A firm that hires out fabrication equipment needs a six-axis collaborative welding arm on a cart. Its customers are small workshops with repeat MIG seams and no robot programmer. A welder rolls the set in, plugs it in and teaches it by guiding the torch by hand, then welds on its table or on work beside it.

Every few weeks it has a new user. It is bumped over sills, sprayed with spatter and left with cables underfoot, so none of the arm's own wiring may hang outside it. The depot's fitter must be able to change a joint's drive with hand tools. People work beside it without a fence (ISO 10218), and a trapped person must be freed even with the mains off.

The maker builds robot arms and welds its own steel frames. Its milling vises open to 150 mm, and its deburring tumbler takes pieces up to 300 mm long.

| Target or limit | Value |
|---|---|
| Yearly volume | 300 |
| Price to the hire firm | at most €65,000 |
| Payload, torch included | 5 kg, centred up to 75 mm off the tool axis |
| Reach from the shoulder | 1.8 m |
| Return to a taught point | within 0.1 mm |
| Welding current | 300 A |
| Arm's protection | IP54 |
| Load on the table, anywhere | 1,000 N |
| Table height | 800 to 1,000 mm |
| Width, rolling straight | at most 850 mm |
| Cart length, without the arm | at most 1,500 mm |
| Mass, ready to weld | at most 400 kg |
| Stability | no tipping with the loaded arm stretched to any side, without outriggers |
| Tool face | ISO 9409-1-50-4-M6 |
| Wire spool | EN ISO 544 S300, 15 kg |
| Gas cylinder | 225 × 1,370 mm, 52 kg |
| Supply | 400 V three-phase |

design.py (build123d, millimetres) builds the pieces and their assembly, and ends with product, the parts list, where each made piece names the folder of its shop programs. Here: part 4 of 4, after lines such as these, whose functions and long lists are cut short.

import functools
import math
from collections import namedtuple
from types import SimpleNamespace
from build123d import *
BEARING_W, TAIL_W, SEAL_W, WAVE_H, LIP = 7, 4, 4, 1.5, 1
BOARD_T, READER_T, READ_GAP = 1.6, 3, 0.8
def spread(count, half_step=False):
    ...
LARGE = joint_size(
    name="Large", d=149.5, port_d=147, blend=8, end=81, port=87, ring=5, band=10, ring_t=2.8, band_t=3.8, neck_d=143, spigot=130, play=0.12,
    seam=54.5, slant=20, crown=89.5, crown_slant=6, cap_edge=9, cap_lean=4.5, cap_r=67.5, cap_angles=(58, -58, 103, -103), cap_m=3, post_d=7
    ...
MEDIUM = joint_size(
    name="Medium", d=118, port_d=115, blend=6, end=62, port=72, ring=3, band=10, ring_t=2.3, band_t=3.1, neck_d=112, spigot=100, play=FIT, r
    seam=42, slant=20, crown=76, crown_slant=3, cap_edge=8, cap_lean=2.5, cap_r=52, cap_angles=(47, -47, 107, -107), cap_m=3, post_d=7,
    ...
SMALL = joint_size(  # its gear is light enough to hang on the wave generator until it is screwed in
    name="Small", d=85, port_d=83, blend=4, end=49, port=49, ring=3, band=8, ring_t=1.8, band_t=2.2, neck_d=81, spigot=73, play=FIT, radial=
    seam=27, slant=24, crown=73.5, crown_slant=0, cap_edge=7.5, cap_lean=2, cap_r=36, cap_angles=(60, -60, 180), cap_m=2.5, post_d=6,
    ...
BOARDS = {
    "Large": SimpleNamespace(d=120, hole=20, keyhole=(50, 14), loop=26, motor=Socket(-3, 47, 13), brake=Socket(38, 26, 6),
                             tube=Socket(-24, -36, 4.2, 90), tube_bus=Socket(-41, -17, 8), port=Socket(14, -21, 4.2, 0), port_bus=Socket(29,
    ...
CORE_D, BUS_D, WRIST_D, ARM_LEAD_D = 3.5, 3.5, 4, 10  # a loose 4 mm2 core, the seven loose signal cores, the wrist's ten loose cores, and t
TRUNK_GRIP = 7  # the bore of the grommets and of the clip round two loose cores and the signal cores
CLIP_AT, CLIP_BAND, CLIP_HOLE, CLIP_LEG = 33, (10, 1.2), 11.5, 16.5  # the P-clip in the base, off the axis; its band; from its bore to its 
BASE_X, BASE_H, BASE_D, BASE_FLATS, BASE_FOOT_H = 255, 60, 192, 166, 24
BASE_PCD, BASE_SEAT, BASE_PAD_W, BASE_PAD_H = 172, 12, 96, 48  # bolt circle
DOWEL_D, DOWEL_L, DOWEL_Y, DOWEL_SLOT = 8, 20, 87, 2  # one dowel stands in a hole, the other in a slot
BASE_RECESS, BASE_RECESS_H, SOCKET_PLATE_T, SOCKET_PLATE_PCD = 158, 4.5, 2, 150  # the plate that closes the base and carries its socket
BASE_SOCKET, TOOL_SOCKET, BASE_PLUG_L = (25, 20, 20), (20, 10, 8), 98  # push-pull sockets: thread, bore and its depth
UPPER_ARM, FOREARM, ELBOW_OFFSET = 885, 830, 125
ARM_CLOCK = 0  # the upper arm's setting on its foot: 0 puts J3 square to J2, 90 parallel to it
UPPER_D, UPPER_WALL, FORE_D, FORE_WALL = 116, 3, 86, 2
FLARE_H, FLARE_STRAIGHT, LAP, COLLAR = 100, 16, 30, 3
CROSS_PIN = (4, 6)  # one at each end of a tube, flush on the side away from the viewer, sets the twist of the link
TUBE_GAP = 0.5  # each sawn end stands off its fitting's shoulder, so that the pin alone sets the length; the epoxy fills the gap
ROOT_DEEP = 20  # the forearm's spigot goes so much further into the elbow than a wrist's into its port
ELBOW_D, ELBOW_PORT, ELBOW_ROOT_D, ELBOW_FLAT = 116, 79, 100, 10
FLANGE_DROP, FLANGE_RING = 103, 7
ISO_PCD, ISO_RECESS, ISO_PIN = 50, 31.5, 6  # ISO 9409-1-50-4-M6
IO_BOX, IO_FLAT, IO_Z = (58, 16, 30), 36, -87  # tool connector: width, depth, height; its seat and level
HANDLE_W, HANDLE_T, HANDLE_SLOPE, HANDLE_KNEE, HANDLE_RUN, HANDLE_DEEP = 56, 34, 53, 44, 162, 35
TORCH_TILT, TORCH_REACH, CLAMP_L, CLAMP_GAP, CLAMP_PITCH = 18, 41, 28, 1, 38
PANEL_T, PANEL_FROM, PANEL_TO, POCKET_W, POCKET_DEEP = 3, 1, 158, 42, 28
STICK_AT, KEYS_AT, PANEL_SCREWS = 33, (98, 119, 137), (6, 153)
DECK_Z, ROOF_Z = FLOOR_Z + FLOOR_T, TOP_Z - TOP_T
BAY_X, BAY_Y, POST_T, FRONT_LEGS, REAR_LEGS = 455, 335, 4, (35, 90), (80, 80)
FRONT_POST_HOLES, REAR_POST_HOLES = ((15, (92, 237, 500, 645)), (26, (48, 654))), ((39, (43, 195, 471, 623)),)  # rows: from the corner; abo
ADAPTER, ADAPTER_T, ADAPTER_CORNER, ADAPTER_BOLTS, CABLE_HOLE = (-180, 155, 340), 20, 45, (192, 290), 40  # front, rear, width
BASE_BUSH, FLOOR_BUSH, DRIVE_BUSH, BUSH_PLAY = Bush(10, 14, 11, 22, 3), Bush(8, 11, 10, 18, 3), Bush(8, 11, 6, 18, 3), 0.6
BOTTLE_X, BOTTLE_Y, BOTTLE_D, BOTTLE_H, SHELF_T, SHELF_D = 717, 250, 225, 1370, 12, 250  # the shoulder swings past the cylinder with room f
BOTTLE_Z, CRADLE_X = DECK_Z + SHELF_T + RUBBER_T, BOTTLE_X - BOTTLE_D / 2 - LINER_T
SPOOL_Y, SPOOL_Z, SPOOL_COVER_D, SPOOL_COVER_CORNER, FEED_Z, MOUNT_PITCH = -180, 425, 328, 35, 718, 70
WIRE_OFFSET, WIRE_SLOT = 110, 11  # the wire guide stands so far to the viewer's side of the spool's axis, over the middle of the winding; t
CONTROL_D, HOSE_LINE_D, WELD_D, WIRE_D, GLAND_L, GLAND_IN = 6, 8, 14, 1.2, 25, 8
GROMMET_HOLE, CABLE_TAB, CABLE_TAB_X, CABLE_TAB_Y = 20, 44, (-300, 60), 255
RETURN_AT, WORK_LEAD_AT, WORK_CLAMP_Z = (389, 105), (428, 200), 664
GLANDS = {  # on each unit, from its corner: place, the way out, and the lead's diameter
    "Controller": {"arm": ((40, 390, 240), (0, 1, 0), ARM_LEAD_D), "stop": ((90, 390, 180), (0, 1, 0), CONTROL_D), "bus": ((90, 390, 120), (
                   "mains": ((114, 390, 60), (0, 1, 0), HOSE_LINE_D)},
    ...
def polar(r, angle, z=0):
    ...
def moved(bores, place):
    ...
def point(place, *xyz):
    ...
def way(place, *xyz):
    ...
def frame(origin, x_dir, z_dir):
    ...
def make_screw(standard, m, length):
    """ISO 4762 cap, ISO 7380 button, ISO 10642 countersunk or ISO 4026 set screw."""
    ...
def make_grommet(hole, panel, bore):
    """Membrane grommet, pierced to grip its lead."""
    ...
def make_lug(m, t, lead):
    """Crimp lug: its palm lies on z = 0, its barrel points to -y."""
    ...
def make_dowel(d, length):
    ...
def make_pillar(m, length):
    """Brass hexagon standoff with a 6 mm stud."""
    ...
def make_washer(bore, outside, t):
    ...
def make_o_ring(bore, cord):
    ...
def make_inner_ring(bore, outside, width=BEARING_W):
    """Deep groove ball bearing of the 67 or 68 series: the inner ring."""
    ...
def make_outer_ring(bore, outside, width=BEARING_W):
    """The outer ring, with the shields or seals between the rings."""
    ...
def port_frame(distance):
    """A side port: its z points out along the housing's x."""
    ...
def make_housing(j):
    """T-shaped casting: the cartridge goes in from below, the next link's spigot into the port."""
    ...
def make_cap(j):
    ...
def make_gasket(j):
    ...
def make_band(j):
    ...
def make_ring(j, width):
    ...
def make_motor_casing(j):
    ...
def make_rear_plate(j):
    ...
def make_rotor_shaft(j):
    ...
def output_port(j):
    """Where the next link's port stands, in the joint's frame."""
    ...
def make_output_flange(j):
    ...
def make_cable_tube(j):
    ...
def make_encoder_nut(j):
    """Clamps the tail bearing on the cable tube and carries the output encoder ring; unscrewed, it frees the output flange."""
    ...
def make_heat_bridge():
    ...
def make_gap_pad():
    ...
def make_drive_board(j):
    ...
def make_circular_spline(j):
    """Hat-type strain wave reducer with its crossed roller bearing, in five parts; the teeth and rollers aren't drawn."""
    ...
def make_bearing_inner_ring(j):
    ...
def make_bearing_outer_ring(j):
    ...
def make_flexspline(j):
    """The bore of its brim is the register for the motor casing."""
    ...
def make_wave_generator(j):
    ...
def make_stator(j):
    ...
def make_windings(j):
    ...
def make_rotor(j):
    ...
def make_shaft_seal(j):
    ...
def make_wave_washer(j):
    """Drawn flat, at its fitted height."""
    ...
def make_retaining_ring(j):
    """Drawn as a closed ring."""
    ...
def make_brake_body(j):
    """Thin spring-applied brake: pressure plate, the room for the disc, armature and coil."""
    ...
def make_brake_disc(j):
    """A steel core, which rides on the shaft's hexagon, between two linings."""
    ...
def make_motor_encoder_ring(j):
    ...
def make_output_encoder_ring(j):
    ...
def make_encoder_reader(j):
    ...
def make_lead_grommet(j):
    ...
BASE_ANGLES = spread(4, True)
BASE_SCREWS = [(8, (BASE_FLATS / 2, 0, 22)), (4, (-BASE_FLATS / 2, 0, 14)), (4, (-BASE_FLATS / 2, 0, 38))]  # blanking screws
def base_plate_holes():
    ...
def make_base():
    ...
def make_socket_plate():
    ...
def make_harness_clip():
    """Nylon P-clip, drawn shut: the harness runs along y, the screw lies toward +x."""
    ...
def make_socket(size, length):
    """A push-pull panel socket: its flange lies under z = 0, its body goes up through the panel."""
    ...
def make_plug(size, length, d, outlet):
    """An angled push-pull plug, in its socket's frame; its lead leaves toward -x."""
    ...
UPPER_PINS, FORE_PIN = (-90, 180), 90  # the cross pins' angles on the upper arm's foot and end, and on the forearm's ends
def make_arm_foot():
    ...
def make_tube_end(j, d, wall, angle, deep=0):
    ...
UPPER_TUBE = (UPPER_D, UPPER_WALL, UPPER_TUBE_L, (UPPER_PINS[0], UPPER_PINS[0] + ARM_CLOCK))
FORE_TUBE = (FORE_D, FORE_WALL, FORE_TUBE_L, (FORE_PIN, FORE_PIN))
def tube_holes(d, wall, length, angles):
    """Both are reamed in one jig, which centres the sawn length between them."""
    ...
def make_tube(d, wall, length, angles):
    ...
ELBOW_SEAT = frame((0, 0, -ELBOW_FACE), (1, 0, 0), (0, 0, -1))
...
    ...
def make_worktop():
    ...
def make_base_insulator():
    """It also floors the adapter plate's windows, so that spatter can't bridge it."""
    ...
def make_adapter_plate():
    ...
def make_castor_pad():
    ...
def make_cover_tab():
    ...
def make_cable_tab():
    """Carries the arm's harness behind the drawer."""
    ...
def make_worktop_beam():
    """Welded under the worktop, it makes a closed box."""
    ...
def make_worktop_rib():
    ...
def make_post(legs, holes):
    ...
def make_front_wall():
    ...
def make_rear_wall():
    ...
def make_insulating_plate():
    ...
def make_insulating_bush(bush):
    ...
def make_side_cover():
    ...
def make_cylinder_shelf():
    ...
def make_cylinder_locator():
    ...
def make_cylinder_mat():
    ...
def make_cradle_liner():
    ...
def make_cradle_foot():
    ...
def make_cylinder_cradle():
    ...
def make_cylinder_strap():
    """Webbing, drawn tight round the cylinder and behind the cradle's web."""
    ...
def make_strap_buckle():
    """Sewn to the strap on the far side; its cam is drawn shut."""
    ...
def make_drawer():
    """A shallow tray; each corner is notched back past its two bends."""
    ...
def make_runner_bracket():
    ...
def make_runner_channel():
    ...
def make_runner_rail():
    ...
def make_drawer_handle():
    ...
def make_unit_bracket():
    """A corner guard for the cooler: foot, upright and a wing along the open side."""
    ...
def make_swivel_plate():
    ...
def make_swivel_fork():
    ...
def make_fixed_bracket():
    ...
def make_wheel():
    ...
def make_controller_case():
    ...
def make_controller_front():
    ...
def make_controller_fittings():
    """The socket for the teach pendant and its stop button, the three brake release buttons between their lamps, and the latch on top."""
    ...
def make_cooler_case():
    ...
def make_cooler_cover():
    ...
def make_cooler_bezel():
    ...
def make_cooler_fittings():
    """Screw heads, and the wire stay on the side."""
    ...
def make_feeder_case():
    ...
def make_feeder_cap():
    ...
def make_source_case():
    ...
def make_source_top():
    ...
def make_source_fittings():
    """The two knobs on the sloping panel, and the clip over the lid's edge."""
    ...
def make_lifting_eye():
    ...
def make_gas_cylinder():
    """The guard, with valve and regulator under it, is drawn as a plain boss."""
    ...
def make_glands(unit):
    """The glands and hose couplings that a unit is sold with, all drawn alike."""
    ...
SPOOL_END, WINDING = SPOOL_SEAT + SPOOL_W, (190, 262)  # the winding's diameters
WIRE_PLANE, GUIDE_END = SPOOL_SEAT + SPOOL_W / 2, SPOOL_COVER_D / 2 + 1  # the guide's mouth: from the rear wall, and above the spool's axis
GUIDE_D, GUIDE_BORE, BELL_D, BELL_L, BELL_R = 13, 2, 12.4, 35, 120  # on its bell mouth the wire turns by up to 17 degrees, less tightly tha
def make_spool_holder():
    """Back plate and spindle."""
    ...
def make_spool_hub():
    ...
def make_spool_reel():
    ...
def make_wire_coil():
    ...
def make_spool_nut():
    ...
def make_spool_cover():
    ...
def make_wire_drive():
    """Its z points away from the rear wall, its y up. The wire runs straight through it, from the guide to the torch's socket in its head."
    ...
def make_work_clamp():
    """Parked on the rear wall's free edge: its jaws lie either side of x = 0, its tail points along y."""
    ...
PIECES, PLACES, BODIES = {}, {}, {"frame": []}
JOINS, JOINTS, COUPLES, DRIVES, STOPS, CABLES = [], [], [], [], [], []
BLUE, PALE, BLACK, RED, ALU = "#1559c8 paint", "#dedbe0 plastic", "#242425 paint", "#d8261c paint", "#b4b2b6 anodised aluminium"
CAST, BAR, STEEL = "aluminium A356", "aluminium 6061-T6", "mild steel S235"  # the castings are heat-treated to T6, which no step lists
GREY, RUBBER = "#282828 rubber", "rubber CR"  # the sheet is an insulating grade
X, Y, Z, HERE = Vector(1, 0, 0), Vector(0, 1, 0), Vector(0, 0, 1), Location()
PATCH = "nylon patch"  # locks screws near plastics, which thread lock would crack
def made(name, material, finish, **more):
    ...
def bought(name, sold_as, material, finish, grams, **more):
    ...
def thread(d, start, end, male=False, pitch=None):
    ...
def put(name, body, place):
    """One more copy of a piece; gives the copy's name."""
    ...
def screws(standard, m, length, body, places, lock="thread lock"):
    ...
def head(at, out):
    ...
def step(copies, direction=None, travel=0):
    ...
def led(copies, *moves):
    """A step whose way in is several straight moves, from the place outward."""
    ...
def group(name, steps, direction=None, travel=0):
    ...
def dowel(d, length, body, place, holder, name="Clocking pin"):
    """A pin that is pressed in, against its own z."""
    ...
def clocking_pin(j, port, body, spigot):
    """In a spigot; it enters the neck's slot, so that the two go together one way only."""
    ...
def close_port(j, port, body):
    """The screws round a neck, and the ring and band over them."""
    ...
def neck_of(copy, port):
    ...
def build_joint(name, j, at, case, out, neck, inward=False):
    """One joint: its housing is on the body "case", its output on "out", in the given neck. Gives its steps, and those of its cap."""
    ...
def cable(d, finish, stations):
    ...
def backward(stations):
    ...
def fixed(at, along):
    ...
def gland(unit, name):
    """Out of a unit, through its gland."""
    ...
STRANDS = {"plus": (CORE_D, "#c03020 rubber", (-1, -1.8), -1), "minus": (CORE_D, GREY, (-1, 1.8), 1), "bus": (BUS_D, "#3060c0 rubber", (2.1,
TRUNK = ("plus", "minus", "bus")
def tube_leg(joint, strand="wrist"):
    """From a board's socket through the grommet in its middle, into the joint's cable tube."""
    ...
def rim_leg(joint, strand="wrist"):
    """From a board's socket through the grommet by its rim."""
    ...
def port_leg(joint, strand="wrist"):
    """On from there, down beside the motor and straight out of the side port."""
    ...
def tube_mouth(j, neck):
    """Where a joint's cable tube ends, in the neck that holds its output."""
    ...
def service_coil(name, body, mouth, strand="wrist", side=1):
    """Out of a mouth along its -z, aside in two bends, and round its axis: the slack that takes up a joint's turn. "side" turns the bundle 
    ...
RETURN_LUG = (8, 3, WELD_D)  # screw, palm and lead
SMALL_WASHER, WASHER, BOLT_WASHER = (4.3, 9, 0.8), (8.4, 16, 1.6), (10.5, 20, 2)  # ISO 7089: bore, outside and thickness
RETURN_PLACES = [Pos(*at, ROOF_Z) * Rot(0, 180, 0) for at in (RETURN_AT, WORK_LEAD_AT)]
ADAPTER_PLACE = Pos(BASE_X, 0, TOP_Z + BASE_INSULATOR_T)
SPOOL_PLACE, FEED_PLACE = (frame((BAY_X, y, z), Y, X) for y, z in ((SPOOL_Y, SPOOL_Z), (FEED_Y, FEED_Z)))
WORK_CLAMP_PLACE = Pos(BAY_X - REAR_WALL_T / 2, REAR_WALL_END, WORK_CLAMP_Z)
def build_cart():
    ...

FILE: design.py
# ---------------------------------------------------------------- arm
def build_arm():
    foot = ADAPTER_PLACE * Pos(0, 0, ADAPTER_T)
    at1 = frame(point(foot, 0, 0, BASE_H + LARGE.gap + LARGE.end), -X, Z)
    at2 = frame(at1.position - X * (LARGE.port + LARGE.gap + LARGE.end), Z, -X)
    clock = Pos(at2.position) * Rot(0, 0, ARM_CLOCK)
    at3 = clock * frame((0, 0, UPPER_ARM), -Z, -Y)
    elbow_at = clock * frame((0, ELBOW_OFFSET, UPPER_ARM), -X, Y)
    reach = SMALL.port + SMALL.gap + SMALL.end
    at4 = clock * frame((-FOREARM, ELBOW_OFFSET, UPPER_ARM), X, -Y)
    at5 = clock * frame((-FOREARM, ELBOW_OFFSET + reach, UPPER_ARM), -Y, X)
    at6 = clock * frame((-FOREARM - reach, ELBOW_OFFSET + reach, UPPER_ARM), X, Z)
    base_neck, seat, tool_at = foot * Pos(0, 0, BASE_H), elbow_at * ELBOW_SEAT, at6 * output_port(SMALL)
    j1, j2 = build_joint("J1", LARGE, at1, "shoulder", "frame", base_neck, True), build_joint("J2", LARGE, at2, "upper arm", "shoulder", at1 * port_frame(LARGE.port), True)
    j3, j4 = build_joint("J3", MEDIUM, at3, "upper arm", "forearm", seat), build_joint("J4", SMALL, at4, "forearm", "wrist 1", at5 * port_frame(SMALL.port))
    j5, j6 = build_joint("J5", SMALL, at5, "wrist 1", "wrist 2", at6 * port_frame(SMALL.port)), build_joint("J6", SMALL, at6, "wrist 2", "tool", tool_at)
    next(k for k in JOINTS if k["name"] == "J3")["range"] = [-250, 70]  # 160 each way from straight

    def port(joint):
        return joint.at * port_frame(joint.j.port)

    def socket(name, sold_as, size, length, panel, grams, body, place):
        """A panel socket and its back nut."""
        out, d = way(place, Z), size[0]
        return [step(put(bought(f"{name} socket", sold_as, "brass", "nickel", grams, threads=[thread(d, (0, 0, 0), (0, 0, length), True, 1)]), body, place), -out, 40),
                step(put(bought(f"{name} socket nut", f"panel nut M{d} x 1", "brass", "nickel", d / 5, threads=[thread(d, (0, 0, 0), (0, 0, -3), False, 1)]), body, place * Pos(0, 0, panel + 3)), out, 40)]

    def tube_link(name, body, tube, place, size, ends, travel=30):
        """A tube and its two ends, each bonded with structural epoxy: it floats on its lap until the pin is in, and cures in a jig that holds both spigots in line."""
        steps = [step(tube)]
        for (end, j, neck), hole in zip(ends, moved(tube_holes(*size), place)):
            JOINS.append([end, tube, "glue"])
            steps += [step(end, way(neck, -Z), 40), dowel(*CROSS_PIN, body, head(hole.at + hole.along * (CROSS_PIN[1] + 0.1), -hole.along), end, "Cross pin"), clocking_pin(j, neck, body, end)]
        return group(name, steps, way(place, Z), travel)

    base = put(made("Base", CAST, BLUE), "frame", foot)
    PIECES["Base dowel"], PIECES["Tool dowel"] = {"bought": f"ISO2338 {DOWEL_D}x{DOWEL_L}"}, {"bought": f"ISO2338 {ISO_PIN}x14"}
    dowels = [put("Base dowel", "frame", foot * Pos(0, side * DOWEL_Y, -DOWEL_L / 2)) for side in (-1, 1)]
    JOINS.extend([d, "Adapter plate-1", "press"] for d in dowels)
    pad_screws = [step(screws("ISO7380", m, 6 if m < 8 else 12, "frame", [foot * head(at, (at[0], 0, 0))], False), (math.copysign(1, at[0]), 0, 0), 20) for m, at in BASE_SCREWS]
    plate_at = foot * Pos(0, 0, BASE_RECESS_H - SOCKET_PLATE_T)
    plug_at, link = plate_at * Rot(0, 0, -90), "push-pull connector, 2 contacts of 30 A, 7 signal contacts and earth"
    clip_at, legs = plate_at * Rot(0, 0, 180) * Pos(CLIP_AT, 0, SOCKET_PLATE_T), 2 * CLIP_BAND[1]
    PIECES["Clip washer"] = {"bought": "ISO7089 M4"}
    closing = [*group("socket plate", [step(put(made("Socket plate", "galvanised steel DX51D", "zinc steel"), "frame", plate_at)),
                                       *socket("Base", f"panel socket, {link}", BASE_SOCKET, 30, SOCKET_PLATE_T, 75, "frame", plug_at),
                                       step(put(bought("Harness clip", f"nylon P-clip {TRUNK_GRIP} mm, {CLIP_BAND[0]} wide, M4, black", "PA6", "black plastic", 0.7), "frame", clip_at), Z, 20),
                                       step(put("Clip washer", "frame", clip_at * Pos(CLIP_HOLE, 0, legs)), Z, 20),
                                       step(screws("ISO7380", 4, 6, "frame", [clip_at * Pos(CLIP_HOLE, 0, legs + SMALL_WASHER[2])], PATCH), Z, 20)], -Z, 50),
               step(screws("ISO7380", 3, 8, "frame", [foot * head(h.at - Z * SOCKET_PLATE_T, -Z) for h in base_plate_holes()], PATCH), -Z, 20)]
    plug = put(bought("Base plug", f"angled plug, {link}", "brass", "black plastic", 210), "frame", plug_at)
    order = [step(dowels, Z, 20)]

    flare = put(made("Upper arm foot", BAR, BLUE), "upper arm", port(j2))
    upper_at = port(j2) * Pos(0, 0, LARGE.gap + FLARE_H + TUBE_GAP)
    upper = put(made("Upper arm tube", BAR, BLUE), "upper arm", upper_at)
    upper_end = put(made("Upper arm end", BAR, BLUE), "upper arm", port(j3))
    elbow = put(made("Elbow", CAST, BLUE), "forearm", elbow_at)
    arm_port = neck_of(elbow, elbow_at * port_frame(ELBOW_PORT))
    fore_at = arm_port * Pos(0, 0, SMALL.gap + COLLAR + TUBE_GAP)
    fore = put(made("Forearm tube", BAR, BLUE), "forearm", fore_at)
    fore_ends = [(put(made(name, BAR, BLUE), "forearm", p), SMALL, p) for name, p in (("Forearm root", arm_port), ("Forearm end", port(j4)))]
    JOINS.append([fore_ends[0][0], elbow, "glue"])  # retaining compound fills the long seat's play, so that the seat bears J3's moment and not the screws
    tool = put(made("Tool flange", BAR, "#9c9c9e anodised aluminium"), "tool", tool_at)
    collar = put(made("Flange ring", "silicone", "#d4d0ee plastic"), "tool", tool_at * Pos(0, 0, -FLANGE_RING))
    JOINS.append([collar, tool, "press"])
    box = put(bought("Tool connector", "tool I/O box on 48 V and CAN, with M12 8-pin socket, 24 V 2 A out", "aluminium", "#88888a paint", 55), "tool", tool_at)
    box_screws = screws("ISO4762", 3, 16, "tool", [tool_at * head((side * IO_SCREWS / 2, -IO_FLAT - 11, IO_LEVEL), -Y) for side in (-1, 1)])
    socket_at, lead = tool_at * Pos(0, 0, TOOL_WEB[0]), "push-pull connector, 8 contacts, 30 V 1 A"
    wrist = [*group("J5", j5.steps), *group("J6", j6.steps, j5.down, 30), *close_port(SMALL, port(j6), "wrist 2"),
             *group("tool flange", [step(tool), *socket("Tool", f"panel socket, {lead}", TOOL_SOCKET, 14, TOOL_WEB[1] - TOOL_WEB[0], 22, "tool", socket_at),
                                    step(box, way(tool_at, -Y), 20), step(box_screws, way(tool_at, -Y), 30), {"put": [collar], "in_place": "opened"}], j6.down, 30),
             *close_port(SMALL, neck_of(tool, tool_at), "tool"), *group("J4", j4.steps, j4.up, 30), *close_port(SMALL, port(j5), "wrist 1")]
    arm = [*group("J1", j1.steps), *group("J2", j2.steps, j2.up, 30), *close_port(LARGE, port(j1), "shoulder"),
           *tube_link("upper arm", "upper arm", upper, upper_at, UPPER_TUBE, [(flare, LARGE, port(j2)), (upper_end, MEDIUM, port(j3))]), *close_port(LARGE, port(j2), "upper arm"),
           *group("J3", j3.steps, Z, 30), *close_port(MEDIUM, port(j3), "upper arm"), step(elbow, j3.down, 30), *close_port(MEDIUM, neck_of(elbow, seat), "forearm"),
           *tube_link("forearm", "forearm", fore, fore_at, FORE_TUBE, fore_ends, 30 + ROOT_DEEP), *close_port(SMALL, arm_port, "forearm"),
           *group("wrist", wrist, way(arm_port, Z), 30), *close_port(SMALL, port(j4), "forearm"),
           *group("base", [step(base), *pad_screws], -Z, 30), *close_port(LARGE, neck_of(base, base_neck), "frame"), *closing, *[s for joint in (j1, j2, j3, j4, j5, j6) for s in joint.cap]]
    order += [*group("arm", arm, Z, 30), *[led(screws("ISO4762", 10, 30, "frame", [foot * Pos(polar(BASE_PCD / 2, a, BASE_SEAT))]), Z * 32, polar(120, a)) for a in BASE_ANGLES], step(plug, -Z, 130)]

    face = at6 * Pos(0, 0, -FLANGE_DROP)
    panel_at, torch_at = face * SLOPE, face * TORCH
    bracket = put(made("Torch bracket", BAR, ALU), "tool", face)
    pin = put("Tool dowel", "tool", face * Pos(ISO_PCD / 2, 0, -7))
    out, lift, back = way(panel_at, Z), way(torch_at, Z), way(torch_at, -X)
    stick = "thumb joystick, two axes, 5 V, 22 mm panel hole"
    stick_at = panel_at * Pos(-STICK_AT, 0, PANEL_T)
    joystick = [put(bought("Joystick base", stick, "PA6", "#b4b2b6 plastic", 25, threads=[thread(22, (0, 0, 0), (0, 0, -18), True, 1)]), "tool", stick_at),
                put(bought("Joystick knob", stick, "PA6", "black plastic", 12), "tool", stick_at)]
    panel = [step(put(made("Key panel", BAR, ALU), "tool", panel_at)),
             step(joystick, out, 30),
             step(put(bought("Joystick nut", "panel nut M22 x 1", "brass", "nickel", 5, threads=[thread(22, (0, 0, 0), (0, 0, -3), False, 1)]), "tool", panel_at * Pos(-STICK_AT, 0, 0)), -out, 30),
             step([put(bought("Teaching key", "panel push button 12 mm, momentary, 24 V 2 A", "stainless steel 304", "bright steel", 7, threads=[thread(12, (0, 0, 0), (0, 0, -16), True, 1)]), "tool", panel_at * Pos(-s, 0, PANEL_T)) for s in KEYS_AT], out, 30),
             step([put(bought("Key nut", "panel nut M12 x 1", "brass", "nickel", 1.4, threads=[thread(12, (0, 0, 0), (0, 0, -3), False, 1)]), "tool", panel_at * Pos(-s, 0, 0)) for s in KEYS_AT], -out, 30)]
    gun = "water-cooled MIG/MAG robot torch, 350 A, 36 degree neck, with hose pack"
    torch = [put(bought(name, gun, material, finish, grams), "tool", torch_at) for name, material, finish, grams in (
        ("Torch body", "PA6-GF30", "#58585a plastic", 380), ("Torch end cap", "PA6-GF30", "black plastic", 30), ("Torch neck", "copper", "black rubber", 220), ("Torch nozzle", "copper", "chrome", 110), ("Torch hose", "rubber", "#58585a plastic", 450))]
    sleeve = put(made("Insulating sleeve", "phenolic laminate", "black plastic"), "tool", torch_at)
    clamp = put(made("Clamp cap", BAR, ALU), "tool", torch_at)
    JOINS.extend([[pin, bracket, "press"], [*joystick, "press"], [sleeve, torch[2], "press"], [clamp, sleeve, "clamp"]])
    handle = [step(bracket), step(pin, j6.up, 20), *group("key panel", panel, out, 40), step(screws("ISO7380", 3, 8, "tool", [panel_at * Pos(x, y, PANEL_T) for x, y in PANEL_SPOTS], PATCH), out, 20),
              step(put(made("Torch stay", BAR, "#9c9c9e anodised aluminium"), "tool", torch_at), lift, 30), step(screws("ISO4762", 5, 35, "tool", [torch_at * head((x, y, 6 - HANDLE_T), -Z) for x, y in STAY_SCREWS]), -lift, 50)]
    handle_plug = put(bought("Tool plug", f"angled plug, {lead}", "brass", "nickel", 14), "tool", socket_at)
    JOINS.extend([[plug, "Base socket-1", "snap"], [handle_plug, "Tool socket-1", "snap"]])
    order += [step(handle_plug, j6.down, 20), *group("handle", handle, j6.down, 30), step(screws("ISO4762", 6, 30, "tool", [face * head(polar(ISO_PCD / 2, a, -HANDLE_BOLT_SEAT), -Z) for a in spread(4, True)]), j6.down, 50),
              *group("torch", [step(torch[2:4]), step(sleeve, lift, 70), step(torch[:2] + torch[4:], lift, 30)], back, 60), step(clamp, back, 40),
              step(screws("ISO4762", 5, 30, "tool", [torch_at * head((6 - CLAMP_L, side * CLAMP_PITCH / 2, -HANDLE_T / 2), -X) for side in (-1, 1)]), back, 50)]

    # Supply: the controller's lead plugs into the base, whose shell it earths; from there the harness runs from board to board, J1 to J6, gripped by a grommet at each end of each leg. It carries
    #   48 V at 25 A and its return: a loose silicone core of 4 mm2 each, on XT60 plugs (30 A), as far as J3; there a 6.3 A fuse feeds the wrist, on three cores of 0.25 mm2 and three 3 A contacts a pole;
    #   a CAN pair; three brake release cores, as far as J3; and two stop rails, each through one channel of the safety relay, which no motor can feed back:
    #   A, 48 V at 0.1 A, is the only source of each board's 12 V, for the gate drivers and the brake's switch;
    #   B, 48 V at 1 A to release the brakes and then 24 V at 0.5 A, is the only source of the brake coils (the yellow leads), and the gate drivers are enabled only while it is live.
    # The stop button on the pendant opens the relay's two instant contacts, which are wired to the source's stop input: its contactors drop the arc and the wire feed, with no message on the bus.
    #   The drives brake into the controller's resistor; after 0.5 s at most the relay opens both rails, and either one takes the torque off and drops the brakes, through a 24 V clamp.
    #   The flange is limited to 1.5 m/s. Pendant and mains cords are left off
    # Freeing a person, with the arm stopped or the mains off: each of three hold-to-run buttons on the controller's front puts its 48 V battery on rail B, and the far end of one brake coil (J1, J2 or J3)
    #   to the return through that joint's release core, 0.2 A, past the board's switch and its controller. Rail A stays open, so no motor drives; the dead 48 V is shorted, so the motor damps its joint,
    #   which sinks at under 10 degrees a second. The wrists' brakes, 32 N m at the joint, slip under a hand's push on the torch.
    # Between its grips each leg that a joint twists, but for J3's, which runs straight through the forearm, has a service coil of loose cores: 1.2 m free at J1, 1 m at J2, 0.55 m of the thin cores at each wrist. In the base a clip takes the twist off the socket.
    # Each drive board: 48 V to its motor's bridge (the red lead; J1, J2: 16 A lasting, 23 A peak, on four Mini-Fit contacts a phase; J3: 9 and 14 A, on two Micro-Fit; wrists: 1.2 and 3 A, on one XH);
    #   3.3 V at 0.15 A from a step-down converter of its own for controller, CAN and the encoder reader under it, which stay live through a stop.
    # The wrist's plugs get their shells after the cores are threaded through the tubes. J6's board passes 48 V and CAN on to the tool connector's box,
    #   which reads the joystick and the three keys through the plug in the middle of the flange.
    under, low = ROOF_Z - CABLE_TAB / 2, plug_at.position.Z - BASE_PLUG_L
    cable(ARM_LEAD_D, GREY, [*gland("Controller", "arm"), fixed((-435, CABLE_TAB_Y, DECK_Z + 380), Z), fixed((-435, CABLE_TAB_Y, under - 60), Z), fixed((-375, CABLE_TAB_Y, under), X),
                             fixed((CABLE_TAB_X[1] + 10, CABLE_TAB_Y, under), X), fixed((BASE_X - 85, CABLE_TAB_Y, low), X), fixed((BASE_X, CABLE_TAB_Y - 85, low), -Y), fixed((BASE_X, 40, low), -Y)])
    for strand in TRUNK:
        d, finish, (x, y), _ = STRANDS[strand]
        to_clip = service_coil("socket", "frame", plate_at * Pos(0, 0, 30) * Rot(180, 0, 0), strand, -1)
        cable(d, finish, to_clip[:-1] + backward(tube_leg(j1, strand) + service_coil("base", "frame", tube_mouth(LARGE, base_neck), strand)))
        cable(d, finish, rim_leg(j1, strand) + backward(tube_leg(j2, strand) + service_coil("Large", j1.case, tube_mouth(LARGE, port(j1)), strand)))
        cable(d, finish, port_leg(j2, strand) + backward(port_leg(j3, strand)))
    cable(WRIST_D, GREY, tube_leg(j3) + [("forearm", tube_mouth(MEDIUM, seat), (0, 0, 0), -Z), ("forearm", elbow_at, (0, 0, -40), Z), ("forearm", elbow_at, (40, 0, 0), X)] + backward(port_leg(j4)))
    for joint, beyond in ((j4, j5), (j5, j6)):
        cable(WRIST_D, GREY, tube_leg(joint) + service_coil("Small", beyond.case, tube_mouth(SMALL, port(beyond))) + backward(rim_leg(beyond)))
    cable(2.5, GREY, [("tool", tool_at, (2, -IO_FLAT, IO_LEVEL + 6), Y), ("tool", tool_at, (2, -29, IO_LEVEL + 6), Y), ("tool", tool_at, (4, -5, -12), Y), ("tool", socket_at, (5, 4, 14), -Z)])
    cable(3, GREY, [("tool", socket_at, (-12, 0, -19), -X), ("tool", face, (-38, 0, -19.5), -X - Z * 0.3), ("tool", panel_at, (11 - STICK_AT, 0, -12), -X)])
    cable(2, GREY, [("tool", panel_at, (-11 - STICK_AT, 0, -12), -X), ("tool", panel_at, (6 - KEYS_AT[0], 0, -12), -X)])
    for a, b in zip(KEYS_AT, KEYS_AT[1:]):
        cable(2, GREY, [("tool", panel_at, (-6 - a, 0, -12), -X), ("tool", panel_at, (6 - b, 0, -12), -X)])
    cable(3, GREY, tube_leg(j6) + service_coil("tool", "tool", tube_mouth(SMALL, tool_at)) + [("tool", tool_at, (-1.8, -29, IO_LEVEL + 6), -Y), ("tool", tool_at, (-1.8, -IO_FLAT, IO_LEVEL + 6), -Y)])
    return order, tool, face


def build_lines():
    """Current, gas and coolant meet in the feeder, and go in one pack to the wire drive's head. The torch's hose pack plugs in there, in line with the wire; only its last length is drawn."""
    def between(start, end, *stations, finish=GREY):
        cable(GLANDS[start[0]][start[1]][2], finish, [*gland(*start), *stations, *(backward(gland(*end)) if end else [])])

    def into_lug(place, m, t, lead):
        return [("frame", place, (0, -2 * m - y, lead / 2 + t / 2 + 1), Y) for y in (2.5 * lead, 3)]

    source, feeder, (x, y) = "Welding source", "Wire feeder", RETURN_AT
    # the controller commands the source by CAN; the source feeds the controller with 230 V, the cooler with 400 V, and feeder and wire drive with 24 V
    between(("Controller", "bus"), (source, "bus"))
    # the stop lead: two pairs, from the safety relay's instant contacts to the source's two contactors, which lie in series before the inverter and the feeder's 24 V; the 230 V outlet stays live
    between(("Controller", "stop"), (source, "stop"), finish="#e0c020 rubber")
    between(("Controller", "mains"), (source, "outlet"))
    between((source, "cooler"), ("Cooler", "supply"))
    between((source, "feeder"), (feeder, "control"))
    rise, head_z = BAY_X + 100, FEED_Z + 104
    between((feeder, "pack"), None, fixed((rise, 5, DECK_Z + 280), Z), fixed((rise, 5, head_z - 110), Z), *[("frame", FEED_PLACE, (y, head_z - FEED_Z, 35), -X) for y in (150, 20)])
    # 350 A on 50 mm2: plus to the feeder and the torch, and back through the bare worktop, or from work beside the cart through the work lead, whose coil isn't drawn
    between((source, "plus"), (feeder, "plus"))
    between((source, "minus"), None, fixed((x, -30, DECK_Z + 430), Z), fixed((x, -30, ROOF_Z - 70), Z), *into_lug(RETURN_PLACES[0], *RETURN_LUG))
    cable(WELD_D, GREY, [("frame", WORK_CLAMP_PLACE, (-19, 125, 0), Y), fixed((WORK_LEAD_AT[0], 135, WORK_CLAMP_Z + 50), Z), fixed((WORK_LEAD_AT[0], 85, ROOF_Z - 65), Z), *into_lug(RETURN_PLACES[1], *RETURN_LUG)])
    # the return is not earthed: the units and the arm stand on insulators, and are earthed only by their own leads, all through the source, whose trip cuts the arc if welding current strays into them
    for line in ("flow", "back"):
        between(("Cooler", line), (feeder, line))
    # gas: from the regulator under the cylinder's guard, down its far side and in at the rear
    far, level = BOTTLE_Y + BOTTLE_D / 2 + 8, DECK_Z + GLANDS[feeder]["gas"][0][2]
    between((feeder, "gas"), None, fixed((BAY_X + 18, 30, level), Y), fixed((BAY_X + 18, BOTTLE_Y + 50, level), Y), fixed((BOTTLE_X - 56, far, level), X), fixed((BOTTLE_X, far, level + 60), Z),
            fixed((BOTTLE_X, far, BOTTLE_Z + BOTTLE_H - 108), Z), fixed((BOTTLE_X, BOTTLE_Y + 51, BOTTLE_Z + BOTTLE_H - 28), -Y))
    # wire: off the winding on a tangent, through the cover's slot and into the wire drive's guide
    mouth, r = Vector(-WIRE_OFFSET, GUIDE_END), (WINDING[1] + WIRE_D) / 2
    start = polar(r, math.degrees(math.atan2(mouth.Y, mouth.X) + math.acos(r / mouth.length)))
    cable(WIRE_D, "copper", [("frame", SPOOL_PLACE, p + Z * WIRE_PLANE, t) for p, t in ((start, mouth - start), (mouth + Y * BELL_L, Y), (mouth + Y * 2 * BELL_L, Y))])


def copies(name, piece):
    return [place * piece for place in PLACES[name]]


if __name__ == "__main__":
    cart_order, gas_order, wheels = build_cart()
    arm_order, tool_flange, tool_face = build_arm()
    build_lines()
    assembly = Compound(children=[
        *copies("Floor plate", make_floor_plate()),  # Floor plate
        *copies("Worktop", make_worktop()),  # Worktop
        *copies("Front post", make_post(FRONT_LEGS, FRONT_POST_HOLES)),  # Front post
        *copies("Rear post", make_post(REAR_LEGS, REAR_POST_HOLES)),  # Rear post
        *copies("Front wall", make_front_wall()),  # Front wall
        *copies("Rear wall", make_rear_wall()),  # Rear wall
        *copies("Cover tab", make_cover_tab()),  # Cover tab
        *copies("Castor pad", make_castor_pad()),  # Castor pad
        *copies("Cylinder shelf", make_cylinder_shelf()),  # Cylinder shelf
        *copies("Cylinder locator", make_cylinder_locator()),  # Cylinder locator
        *copies("Cylinder mat", make_cylinder_mat()),  # Cylinder mat
        *copies("Cable tab", make_cable_tab()),  # Cable tab
        *copies("Cylinder cradle", make_cylinder_cradle()),  # Cylinder cradle
        *copies("Cradle foot", make_cradle_foot()),  # Cradle foot
        *copies("Cradle liner", make_cradle_liner()),  # Cradle liner
        *copies("Runner bracket", make_runner_bracket()),  # Runner bracket
        *copies("Worktop beam", make_worktop_beam()),  # Worktop beam
        *copies("Worktop rib", make_worktop_rib()),  # Worktop rib
        *copies("Bay grommet", make_grommet(GROMMET_HOLE, POST_T, ARM_LEAD_D)),  # Bay grommet
        *copies("Return lug", make_lug(*RETURN_LUG)),  # Return lug
        *copies("Lug washer", make_washer(*WASHER)),  # Lug washer
        *copies("Bay insulator", make_bay_insulator()),  # Bay insulator
        *copies("Floor bush", make_insulating_bush(FLOOR_BUSH)),  # Floor bush
        *copies("Swivel castor plate", make_swivel_plate()),  # Swivel castor plate
        *copies("Swivel castor fork", make_swivel_fork()),  # Swivel castor fork
        *copies("Swivel castor wheel", make_wheel()),  # Swivel castor wheel
        *copies("Fixed castor bracket", make_fixed_bracket()),  # Fixed castor bracket
        *copies("Fixed castor wheel", make_wheel()),  # Fixed castor wheel
        *copies("Drawer", make_drawer()),  # Drawer
        *copies("Drawer handle", make_drawer_handle()),  # Drawer handle
        *copies("Drawer slide cabinet rail", make_runner_channel()),  # Drawer slide cabinet rail
        *copies("Drawer slide drawer rail", make_runner_rail()),  # Drawer slide drawer rail
        *copies("Welding source case", make_source_case()),  # Welding source case
        *copies("Welding source top", make_source_top()),  # Welding source top
        *copies("Welding source fittings", make_source_fittings()),  # Welding source fittings
        *copies("Welding source lifting eye", make_lifting_eye()),  # Welding source lifting eye
        *copies("Welding source cable glands", make_glands("Welding source")),  # Welding source cable glands
        *copies("Wire feeder case", make_feeder_case()),  # Wire feeder case
        *copies("Wire feeder cap", make_feeder_cap()),  # Wire feeder cap
        *copies("Wire feeder cable glands", make_glands("Wire feeder")),  # Wire feeder cable glands
        *copies("Cooler case", make_cooler_case()),  # Cooler case
        *copies("Cooler cover", make_cooler_cover()),  # Cooler cover
        *copies("Cooler bezel", make_cooler_bezel()),  # Cooler bezel
        *copies("Cooler fittings", make_cooler_fittings()),  # Cooler fittings
        *copies("Cooler cable glands", make_glands("Cooler")),  # Cooler cable glands
        *copies("Controller case", make_controller_case()),  # Controller case
        *copies("Controller front", make_controller_front()),  # Controller front
        *copies("Controller fittings", make_controller_fittings()),  # Controller fittings
        *copies("Controller cable glands", make_glands("Controller")),  # Controller cable glands
        *copies("Unit bracket", make_unit_bracket()),  # Unit bracket
        *copies("Spool holder", make_spool_holder()),  # Spool holder
        *copies("Spool hub", make_spool_hub()),  # Spool hub
        *copies("Wire drive", make_wire_drive()),  # Wire drive
        *copies("Spool reel", make_spool_reel()),  # Spool reel
        *copies("Spool wire", make_wire_coil()),  # Spool wire
        *copies("Spool nut", make_spool_nut()),  # Spool nut
        *copies("Spool cover", make_spool_cover()),  # Spool cover
        *copies("Insulating plate", make_insulating_plate()),  # Insulating plate
        *copies("Drive bush", make_insulating_bush(DRIVE_BUSH)),  # Drive bush
        *copies("Work clamp", make_work_clamp()),  # Work clamp
        *copies("Side cover", make_side_cover()),  # Side cover
        *copies("Gas cylinder", make_gas_cylinder()),  # Gas cylinder
        *copies("Cylinder strap", make_cylinder_strap()),  # Cylinder strap
        *copies("Cylinder strap buckle", make_strap_buckle()),  # Cylinder strap buckle
        *copies("Large housing", make_housing(LARGE)),  # Large housing
        *copies("Large motor casing", make_motor_casing(LARGE)),  # Large motor casing
        *copies("Large rear plate", make_rear_plate(LARGE)),  # Large rear plate
        *copies("Large rotor shaft", make_rotor_shaft(LARGE)),  # Large rotor shaft
        *copies("Large output flange", make_output_flange(LARGE)),  # Large output flange
        *copies("Large cable tube", make_cable_tube(LARGE)),  # Large cable tube
        *copies("Large encoder nut", make_encoder_nut(LARGE)),  # Large encoder nut
        *copies("Large circular spline", make_circular_spline(LARGE)),  # Large circular spline
        *copies("Large crossed roller bearing inner ring", make_bearing_inner_ring(LARGE)),  # Large crossed roller bearing inner ring
        *copies("Large crossed roller bearing outer ring", make_bearing_outer_ring(LARGE)),  # Large crossed roller bearing outer ring
        *copies("Large flexspline", make_flexspline(LARGE)),  # Large flexspline
        *copies("Large wave generator", make_wave_generator(LARGE)),  # Large wave generator
        *copies("Large spline O-ring", make_o_ring(*LARGE.spline_ring)),  # Large spline O-ring
        *copies("Large brim O-ring", make_o_ring(*LARGE.brim_ring)),  # Large brim O-ring
        *copies("Large motor stator", make_stator(LARGE)),  # Large motor stator
        *copies("Large motor windings", make_windings(LARGE)),  # Large motor windings
        *copies("Large motor rotor", make_rotor(LARGE)),  # Large motor rotor
        *copies("Large shaft seal", make_shaft_seal(LARGE)),  # Large shaft seal
        *copies("Large lead grommet", make_lead_grommet(LARGE)),  # Large lead grommet
        *copies("Large front bearing inner ring", make_inner_ring(*LARGE.front)),  # Large front bearing inner ring
        *copies("Large front bearing outer ring", make_outer_ring(*LARGE.front)),  # Large front bearing outer ring
        *copies("Large rear bearing inner ring", make_inner_ring(*LARGE.rear)),  # Large rear bearing inner ring
        *copies("Large rear bearing outer ring", make_outer_ring(*LARGE.rear)),  # Large rear bearing outer ring
        *copies("Large tail bearing inner ring", make_inner_ring(*LARGE.tail, TAIL_W)),  # Large tail bearing inner ring
        *copies("Large tail bearing outer ring", make_outer_ring(*LARGE.tail, TAIL_W)),  # Large tail bearing outer ring
        *copies("Large wave washer", make_wave_washer(LARGE)),  # Large wave washer
        *copies("Large retaining ring", make_retaining_ring(LARGE)),  # Large retaining ring
        *copies("Large brake body", make_brake_body(LARGE)),  # Large brake body
        *copies("Large brake disc", make_brake_disc(LARGE)),  # Large brake disc
        *copies("Large motor encoder ring", make_motor_encoder_ring(LARGE)),  # Large motor encoder ring
        *copies("Large output encoder ring", make_output_encoder_ring(LARGE)),  # Large output encoder ring

        *copies("Large encoder reader", make_encoder_reader(LARGE)),  # Large encoder reader
        *copies("Large drive board", make_drive_board(LARGE)),  # Large drive board
        *copies("Large tube grommet", make_grommet(BOARDS["Large"].hole, BOARD_T, TRUNK_GRIP)),  # Large tube grommet
        *copies("Large port grommet", make_grommet(BOARDS["Large"].keyhole[1], BOARD_T, TRUNK_GRIP)),  # Large port grommet
        *copies("Pillar M3x32, thread lock", make_pillar(3, 32)),  # Pillar M3x32, thread lock
        *copies("Large cap gasket", make_gasket(LARGE)),  # Large cap gasket
        *copies("Large cap", make_cap(LARGE)),  # Large cap
        *copies("Heat bridge", make_heat_bridge()),  # Heat bridge
        *copies("Gap pad", make_gap_pad()),  # Gap pad
        *copies("Medium housing", make_housing(MEDIUM)),  # Medium housing
        *copies("Medium motor casing", make_motor_casing(MEDIUM)),  # Medium motor casing
        *copies("Medium rear plate", make_rear_plate(MEDIUM)),  # Medium rear plate
        *copies("Medium rotor shaft", make_rotor_shaft(MEDIUM)),  # Medium rotor shaft
        *copies("Medium output flange", make_output_flange(MEDIUM)),  # Medium output flange
        *copies("Medium cable tube", make_cable_tube(MEDIUM)),  # Medium cable tube
        *copies("Medium encoder nut", make_encoder_nut(MEDIUM)),  # Medium encoder nut
        *copies("Medium circular spline", make_circular_spline(MEDIUM)),  # Medium circular spline
        *copies("Medium crossed roller bearing inner ring", make_bearing_inner_ring(MEDIUM)),  # Medium crossed roller bearing inner ring
        *copies("Medium crossed roller bearing outer ring", make_bearing_outer_ring(MEDIUM)),  # Medium crossed roller bearing outer ring
        *copies("Medium flexspline", make_flexspline(MEDIUM)),  # Medium flexspline
        *copies("Medium wave generator", make_wave_generator(MEDIUM)),  # Medium wave generator
        *copies("Medium spline O-ring", make_o_ring(*MEDIUM.spline_ring)),  # Medium spline O-ring
        *copies("Medium brim O-ring", make_o_ring(*MEDIUM.brim_ring)),  # Medium brim O-ring
        *copies("Medium motor stator", make_stator(MEDIUM)),  # Medium motor stator
        *copies("Medium motor windings", make_windings(MEDIUM)),  # Medium motor windings
        *copies("Medium motor rotor", make_rotor(MEDIUM)),  # Medium motor rotor
        *copies("Medium shaft seal", make_shaft_seal(MEDIUM)),  # Medium shaft seal
        *copies("Medium lead grommet", make_lead_grommet(MEDIUM)),  # Medium lead grommet
        *copies("Medium front bearing inner ring", make_inner_ring(*MEDIUM.front)),  # Medium front bearing inner ring
        *copies("Medium front bearing outer ring", make_outer_ring(*MEDIUM.front)),  # Medium front bearing outer ring
        *copies("Medium rear bearing inner ring", make_inner_ring(*MEDIUM.rear)),  # Medium rear bearing inner ring
        *copies("Medium rear bearing outer ring", make_outer_ring(*MEDIUM.rear)),  # Medium rear bearing outer ring
        *copies("Medium tail bearing inner ring", make_inner_ring(*MEDIUM.tail, TAIL_W)),  # Medium tail bearing inner ring
        *copies("Medium tail bearing outer ring", make_outer_ring(*MEDIUM.tail, TAIL_W)),  # Medium tail bearing outer ring
        *copies("Medium wave washer", make_wave_washer(MEDIUM)),  # Medium wave washer
        *copies("Medium retaining ring", make_retaining_ring(MEDIUM)),  # Medium retaining ring
        *copies("Medium brake body", make_brake_body(MEDIUM)),  # Medium brake body
        *copies("Medium brake disc", make_brake_disc(MEDIUM)),  # Medium brake disc
        *copies("Medium motor encoder ring", make_motor_encoder_ring(MEDIUM)),  # Medium motor encoder ring
        *copies("Medium output encoder ring", make_output_encoder_ring(MEDIUM)),  # Medium output encoder ring
        *copies("Medium encoder reader", make_encoder_reader(MEDIUM)),  # Medium encoder reader
        *copies("Medium drive board", make_drive_board(MEDIUM)),  # Medium drive board
        *copies("Medium tube grommet", make_grommet(BOARDS["Medium"].hole, BOARD_T, WRIST_D)),  # Medium tube grommet
        *copies("Medium port grommet", make_grommet(BOARDS["Medium"].keyhole[1], BOARD_T, TRUNK_GRIP)),  # Medium port grommet
        *copies("Pillar M3x27, thread lock", make_pillar(3, 27)),  # Pillar M3x27, thread lock
        *copies("Medium cap gasket", make_gasket(MEDIUM)),  # Medium cap gasket
        *copies("Medium cap", make_cap(MEDIUM)),  # Medium cap
        *copies("Small housing", make_housing(SMALL)),  # Small housing
        *copies("Small motor casing", make_motor_casing(SMALL)),  # Small motor casing
        *copies("Small rear plate", make_rear_plate(SMALL)),  # Small rear plate
        *copies("Small rotor shaft", make_rotor_shaft(SMALL)),  # Small rotor shaft
        *copies("Small output flange", make_output_flange(SMALL)),  # Small output flange
        *copies("Small cable tube", make_cable_tube(SMALL)),  # Small cable tube
        *copies("Small encoder nut", make_encoder_nut(SMALL)),  # Small encoder nut
        *copies("Small circular spline", make_circular_spline(SMALL)),  # Small circular spline
        *copies("Small crossed roller bearing inner ring", make_bearing_inner_ring(SMALL)),  # Small crossed roller bearing inner ring
        *copies("Small crossed roller bearing outer ring", make_bearing_outer_ring(SMALL)),  # Small crossed roller bearing outer ring
        *copies("Small flexspline", make_flexspline(SMALL)),  # Small flexspline
        *copies("Small wave generator", make_wave_generator(SMALL)),  # Small wave generator
        *copies("Small spline O-ring", make_o_ring(*SMALL.spline_ring)),  # Small spline O-ring
        *copies("Small brim O-ring", make_o_ring(*SMALL.brim_ring)),  # Small brim O-ring
        *copies("Small motor stator", make_stator(SMALL)),  # Small motor stator
        *copies("Small motor windings", make_windings(SMALL)),  # Small motor windings
        *copies("Small motor rotor", make_rotor(SMALL)),  # Small motor rotor
        *copies("Small shaft seal", make_shaft_seal(SMALL)),  # Small shaft seal
        *copies("Small lead grommet", make_lead_grommet(SMALL)),  # Small lead grommet
        *copies("Small front bearing inner ring", make_inner_ring(*SMALL.front)),  # Small front bearing inner ring
        *copies("Small front bearing outer ring", make_outer_ring(*SMALL.front)),  # Small front bearing outer ring
        *copies("Small rear bearing inner ring", make_inner_ring(*SMALL.rear)),  # Small rear bearing inner ring
        *copies("Small rear bearing outer ring", make_outer_ring(*SMALL.rear)),  # Small rear bearing outer ring
        *copies("Small tail bearing inner ring", make_inner_ring(*SMALL.tail, TAIL_W)),  # Small tail bearing inner ring
        *copies("Small tail bearing outer ring", make_outer_ring(*SMALL.tail, TAIL_W)),  # Small tail bearing outer ring
        *copies("Small wave washer", make_wave_washer(SMALL)),  # Small wave washer
        *copies("Small retaining ring", make_retaining_ring(SMALL)),  # Small retaining ring
        *copies("Small brake body", make_brake_body(SMALL)),  # Small brake body
        *copies("Small brake disc", make_brake_disc(SMALL)),  # Small brake disc
        *copies("Small motor encoder ring", make_motor_encoder_ring(SMALL)),  # Small motor encoder ring
        *copies("Small output encoder ring", make_output_encoder_ring(SMALL)),  # Small output encoder ring
        *copies("Small encoder reader", make_encoder_reader(SMALL)),  # Small encoder reader
        *copies("Small drive board", make_drive_board(SMALL)),  # Small drive board
        *copies("Small tube grommet", make_grommet(BOARDS["Small"].hole, BOARD_T, WRIST_D)),  # Small tube grommet
        *copies("Small port grommet", make_grommet(BOARDS["Small"].keyhole[1], BOARD_T, WRIST_D)),  # Small port grommet
        *copies("Pillar M2.5x25, thread lock", make_pillar(2.5, 25)),  # Pillar M2.5x25, thread lock
        *copies("Small cap gasket", make_gasket(SMALL)),  # Small cap gasket
        *copies("Small cap", make_cap(SMALL)),  # Small cap
        *copies("Base insulator", make_base_insulator()),  # Base insulator
        *copies("Base bush", make_insulating_bush(BASE_BUSH)),  # Base bush
        *copies("Adapter washer", make_washer(*BOLT_WASHER)),  # Adapter washer
        *copies("Adapter plate", make_adapter_plate()),  # Adapter plate
        *copies("Base", make_base()),  # Base
        *copies("Base dowel", make_dowel(DOWEL_D, DOWEL_L)),  # Base dowel
        *copies("Socket plate", make_socket_plate()),  # Socket plate
        *copies("Harness clip", make_harness_clip()),  # Harness clip
        *copies("Clip washer", make_washer(*SMALL_WASHER)),  # Clip washer
        *copies("Base socket", make_socket(BASE_SOCKET, 30)),  # Base socket
        *copies("Base socket nut", make_panel_nut(BASE_SOCKET[0], 30)),  # Base socket nut
        *copies("Base plug", make_plug(BASE_SOCKET, BASE_PLUG_L, 26, 40)),  # Base plug
        *copies("Upper arm foot", make_arm_foot()),  # Upper arm foot
        *copies("Upper arm tube", make_tube(*UPPER_TUBE)),  # Upper arm tube
        *copies("Upper arm end", make_tube_end(MEDIUM, UPPER_D, UPPER_WALL, UPPER_PINS[1])),  # Upper arm end
        *copies("Elbow", make_elbow()),  # Elbow
        *copies("Forearm tube", make_tube(*FORE_TUBE)),  # Forearm tube
        *copies("Forearm root", make_tube_end(SMALL, FORE_D, FORE_WALL, FORE_PIN, ROOT_DEEP)),  # Forearm root
        *copies("Forearm end", make_tube_end(SMALL, FORE_D, FORE_WALL, FORE_PIN)),  # Forearm end
        *copies("Tool flange", make_tool_flange()),  # Tool flange
        *copies("Flange ring", make_ring(SMALL, FLANGE_RING)),  # Flange ring
        *copies("Tool connector", make_tool_connector()),  # Tool connector
        *copies("Small ring", make_ring(SMALL, SMALL.ring)),  # Small ring
        *copies("Small band", make_band(SMALL)),  # Small band
        *copies("Tool socket", make_socket(TOOL_SOCKET, 14)),  # Tool socket
        *copies("Tool socket nut", make_panel_nut(TOOL_SOCKET[0], 24)),  # Tool socket nut
        *copies("Large ring", make_ring(LARGE, LARGE.ring)),  # Large ring
        *copies("Large band", make_band(LARGE)),  # Large band
        *copies("Medium ring", make_ring(MEDIUM, MEDIUM.ring)),  # Medium ring
        *copies("Medium band", make_band(MEDIUM)),  # Medium band
        *copies("Torch bracket", make_torch_bracket()),  # Torch bracket
        *copies("Tool dowel", make_dowel(ISO_PIN, 14)),  # Tool dowel
        *copies("Joystick base", make_joystick_base()),  # Joystick base
        *copies("Joystick knob", make_joystick_knob()),  # Joystick knob
        *copies("Key panel", make_key_panel()),  # Key panel
        *copies("Joystick nut", make_panel_nut(22, 27)),  # Joystick nut
        *copies("Teaching key", make_key()),  # Teaching key
        *copies("Key nut", make_panel_nut(12, 14)),  # Key nut
        *copies("Torch body", make_torch_body()),  # Torch body
        *copies("Torch end cap", make_torch_end_cap()),  # Torch end cap
        *copies("Torch neck", make_torch_neck()),  # Torch neck
        *copies("Torch nozzle", make_gas_nozzle()),  # Torch nozzle
        *copies("Torch hose", make_torch_hose()),  # Torch hose
        *copies("Insulating sleeve", make_insulating_sleeve()),  # Insulating sleeve
        *copies("Clamp cap", make_clamp_cap()),  # Clamp cap
        *copies("Torch stay", make_torch_stay()),  # Torch stay
        *copies("Tool plug", make_plug(TOOL_SOCKET, 19, 11, 12)),  # Tool plug
        *copies("Button screw M3x8, nylon patch", make_screw("ISO7380", 3, 8)),  # Button screw M3x8, nylon patch
        *copies("Button screw M4x6", make_screw("ISO7380", 4, 6)),  # Button screw M4x6
        *copies("Button screw M4x6, nylon patch", make_screw("ISO7380", 4, 6)),  # Button screw M4x6, nylon patch
        *copies("Button screw M4x6, thread lock", make_screw("ISO7380", 4, 6)),  # Button screw M4x6, thread lock
        *copies("Button screw M4x8, thread lock", make_screw("ISO7380", 4, 8)),  # Button screw M4x8, thread lock
        *copies("Button screw M6x10, thread lock", make_screw("ISO7380", 6, 10)),  # Button screw M6x10, thread lock
        *copies("Button screw M6x25, nylon patch", make_screw("ISO7380", 6, 25)),  # Button screw M6x25, nylon patch
        *copies("Button screw M8x12", make_screw("ISO7380", 8, 12)),  # Button screw M8x12
        *copies("Button screw M8x12, thread lock", make_screw("ISO7380", 8, 12)),  # Button screw M8x12, thread lock
        *copies("Button screw M8x16, nylon patch", make_screw("ISO7380", 8, 16)),  # Button screw M8x16, nylon patch
        *copies("Button screw M8x20, nylon patch", make_screw("ISO7380", 8, 20)),  # Button screw M8x20, nylon patch
        *copies("Button screw M8x25, nylon patch", make_screw("ISO7380", 8, 25)),  # Button screw M8x25, nylon patch
        *copies("Cap screw M10x30, thread lock", make_screw("ISO4762", 10, 30)),  # Cap screw M10x30, thread lock
        *copies("Cap screw M2.5x16, nylon patch", make_screw("ISO4762", 2.5, 16)),  # Cap screw M2.5x16, nylon patch
        *copies("Cap screw M2.5x6, nylon patch", make_screw("ISO4762", 2.5, 6)),  # Cap screw M2.5x6, nylon patch
        *copies("Cap screw M2.5x8, thread lock", make_screw("ISO4762", 2.5, 8)),  # Cap screw M2.5x8, thread lock
        *copies("Cap screw M2x12, thread lock", make_screw("ISO4762", 2, 12)),  # Cap screw M2x12, thread lock
        *copies("Cap screw M2x16, thread lock", make_screw("ISO4762", 2, 16)),  # Cap screw M2x16, thread lock
        *copies("Cap screw M3x12, thread lock", make_screw("ISO4762", 3, 12)),  # Cap screw M3x12, thread lock
        *copies("Cap screw M3x16, nylon patch", make_screw("ISO4762", 3, 16)),  # Cap screw M3x16, nylon patch
        *copies("Cap screw M3x16, thread lock", make_screw("ISO4762", 3, 16)),  # Cap screw M3x16, thread lock
        *copies("Cap screw M3x20, thread lock", make_screw("ISO4762", 3, 20)),  # Cap screw M3x20, thread lock
        *copies("Cap screw M3x25, thread lock", make_screw("ISO4762", 3, 25)),  # Cap screw M3x25, thread lock
        *copies("Cap screw M3x6, nylon patch", make_screw("ISO4762", 3, 6)),  # Cap screw M3x6, nylon patch
        *copies("Cap screw M4x16, thread lock", make_screw("ISO4762", 4, 16)),  # Cap screw M4x16, thread lock
        *copies("Cap screw M4x25, thread lock", make_screw("ISO4762", 4, 25)),  # Cap screw M4x25, thread lock
        *copies("Cap screw M4x35, thread lock", make_screw("ISO4762", 4, 35)),  # Cap screw M4x35, thread lock
        *copies("Cap screw M5x30, thread lock", make_screw("ISO4762", 5, 30)),  # Cap screw M5x30, thread lock
        *copies("Cap screw M5x35, thread lock", make_screw("ISO4762", 5, 35)),  # Cap screw M5x35, thread lock
        *copies("Cap screw M5x45, thread lock", make_screw("ISO4762", 5, 45)),  # Cap screw M5x45, thread lock
        *copies("Cap screw M6x30, thread lock", make_screw("ISO4762", 6, 30)),  # Cap screw M6x30, thread lock
        *copies("Cap screw M8x12, nylon patch", make_screw("ISO4762", 8, 12)),  # Cap screw M8x12, nylon patch
        *copies("Clocking pin 3x8", make_dowel(3, 8)),  # Clocking pin 3x8
        *copies("Clocking pin 4x10", make_dowel(4, 10)),  # Clocking pin 4x10
        *copies("Clocking pin 5x12", make_dowel(5, 12)),  # Clocking pin 5x12
        *copies("Countersunk screw M3x10, thread lock", make_screw("ISO10642", 3, 10)),  # Countersunk screw M3x10, thread lock
        *copies("Countersunk screw M4x16, thread lock", make_screw("ISO10642", 4, 16)),  # Countersunk screw M4x16, thread lock
        *copies("Countersunk screw M5x16, thread lock", make_screw("ISO10642", 5, 16)),  # Countersunk screw M5x16, thread lock
        *copies("Cross pin 4x6", make_dowel(4, 6)),  # Cross pin 4x6
        *copies("Set screw M3x4, thread lock", make_screw("ISO4026", 3, 4)),  # Set screw M3x4, thread lock
    ])

    product = {
        "name": "Six-axis collaborative welding robot arm on a cart",
        "yearly": 300,
        "pieces": PIECES, "bodies": BODIES, "joins": JOINS, "joints": JOINTS, "stops": STOPS, "couples": COUPLES, "drives": DRIVES, "cables": CABLES,
        "tools": [{"on": tool_flange, "at": list(tool_face.position), "payload_kg": 5}],  # torch and handle, 2.6 kg, are part of it; all 5 kg may lie up to 75 off the flange's axis
        "rolls": {"along": [1, 0, 0], "wheels": wheels},
        "order": cart_order + arm_order + gas_order,
        "show": [{"move": dict(zip(("J1", "J2", "J3", "J4", "J5", "J6", "spool"), pose)), "seconds": seconds, "steady": welding} for pose, seconds, welding in (
            ((-15, 10, 15, -15, -10, 125), 1, False), ((20, -34, 61.5, -51, 6, -58), 1.5, False), ((23, -18, 67.5, -63.5, 16, -53.5), 0.5, False),
            ((34, -22.5, 66.5, -62.5, 7, -58, 60), 1, True), ((43.5, -23, 64.5, -63, 2, -60, 120), 1, True),
            ((40, -35.5, 55.5, -42.5, -4, -66), 0.5, False), ((0, 0, 0, 0, 0, 0), 1, False))],
        "spec": {"grams": 367000, "volts": 48, "watts": 600, "ip": 54, "mates": [[tool_flange, f"PCD {ISO_PCD}"]], "loads": [{"on": "Worktop-1", "newtons": 1000}]},
    }
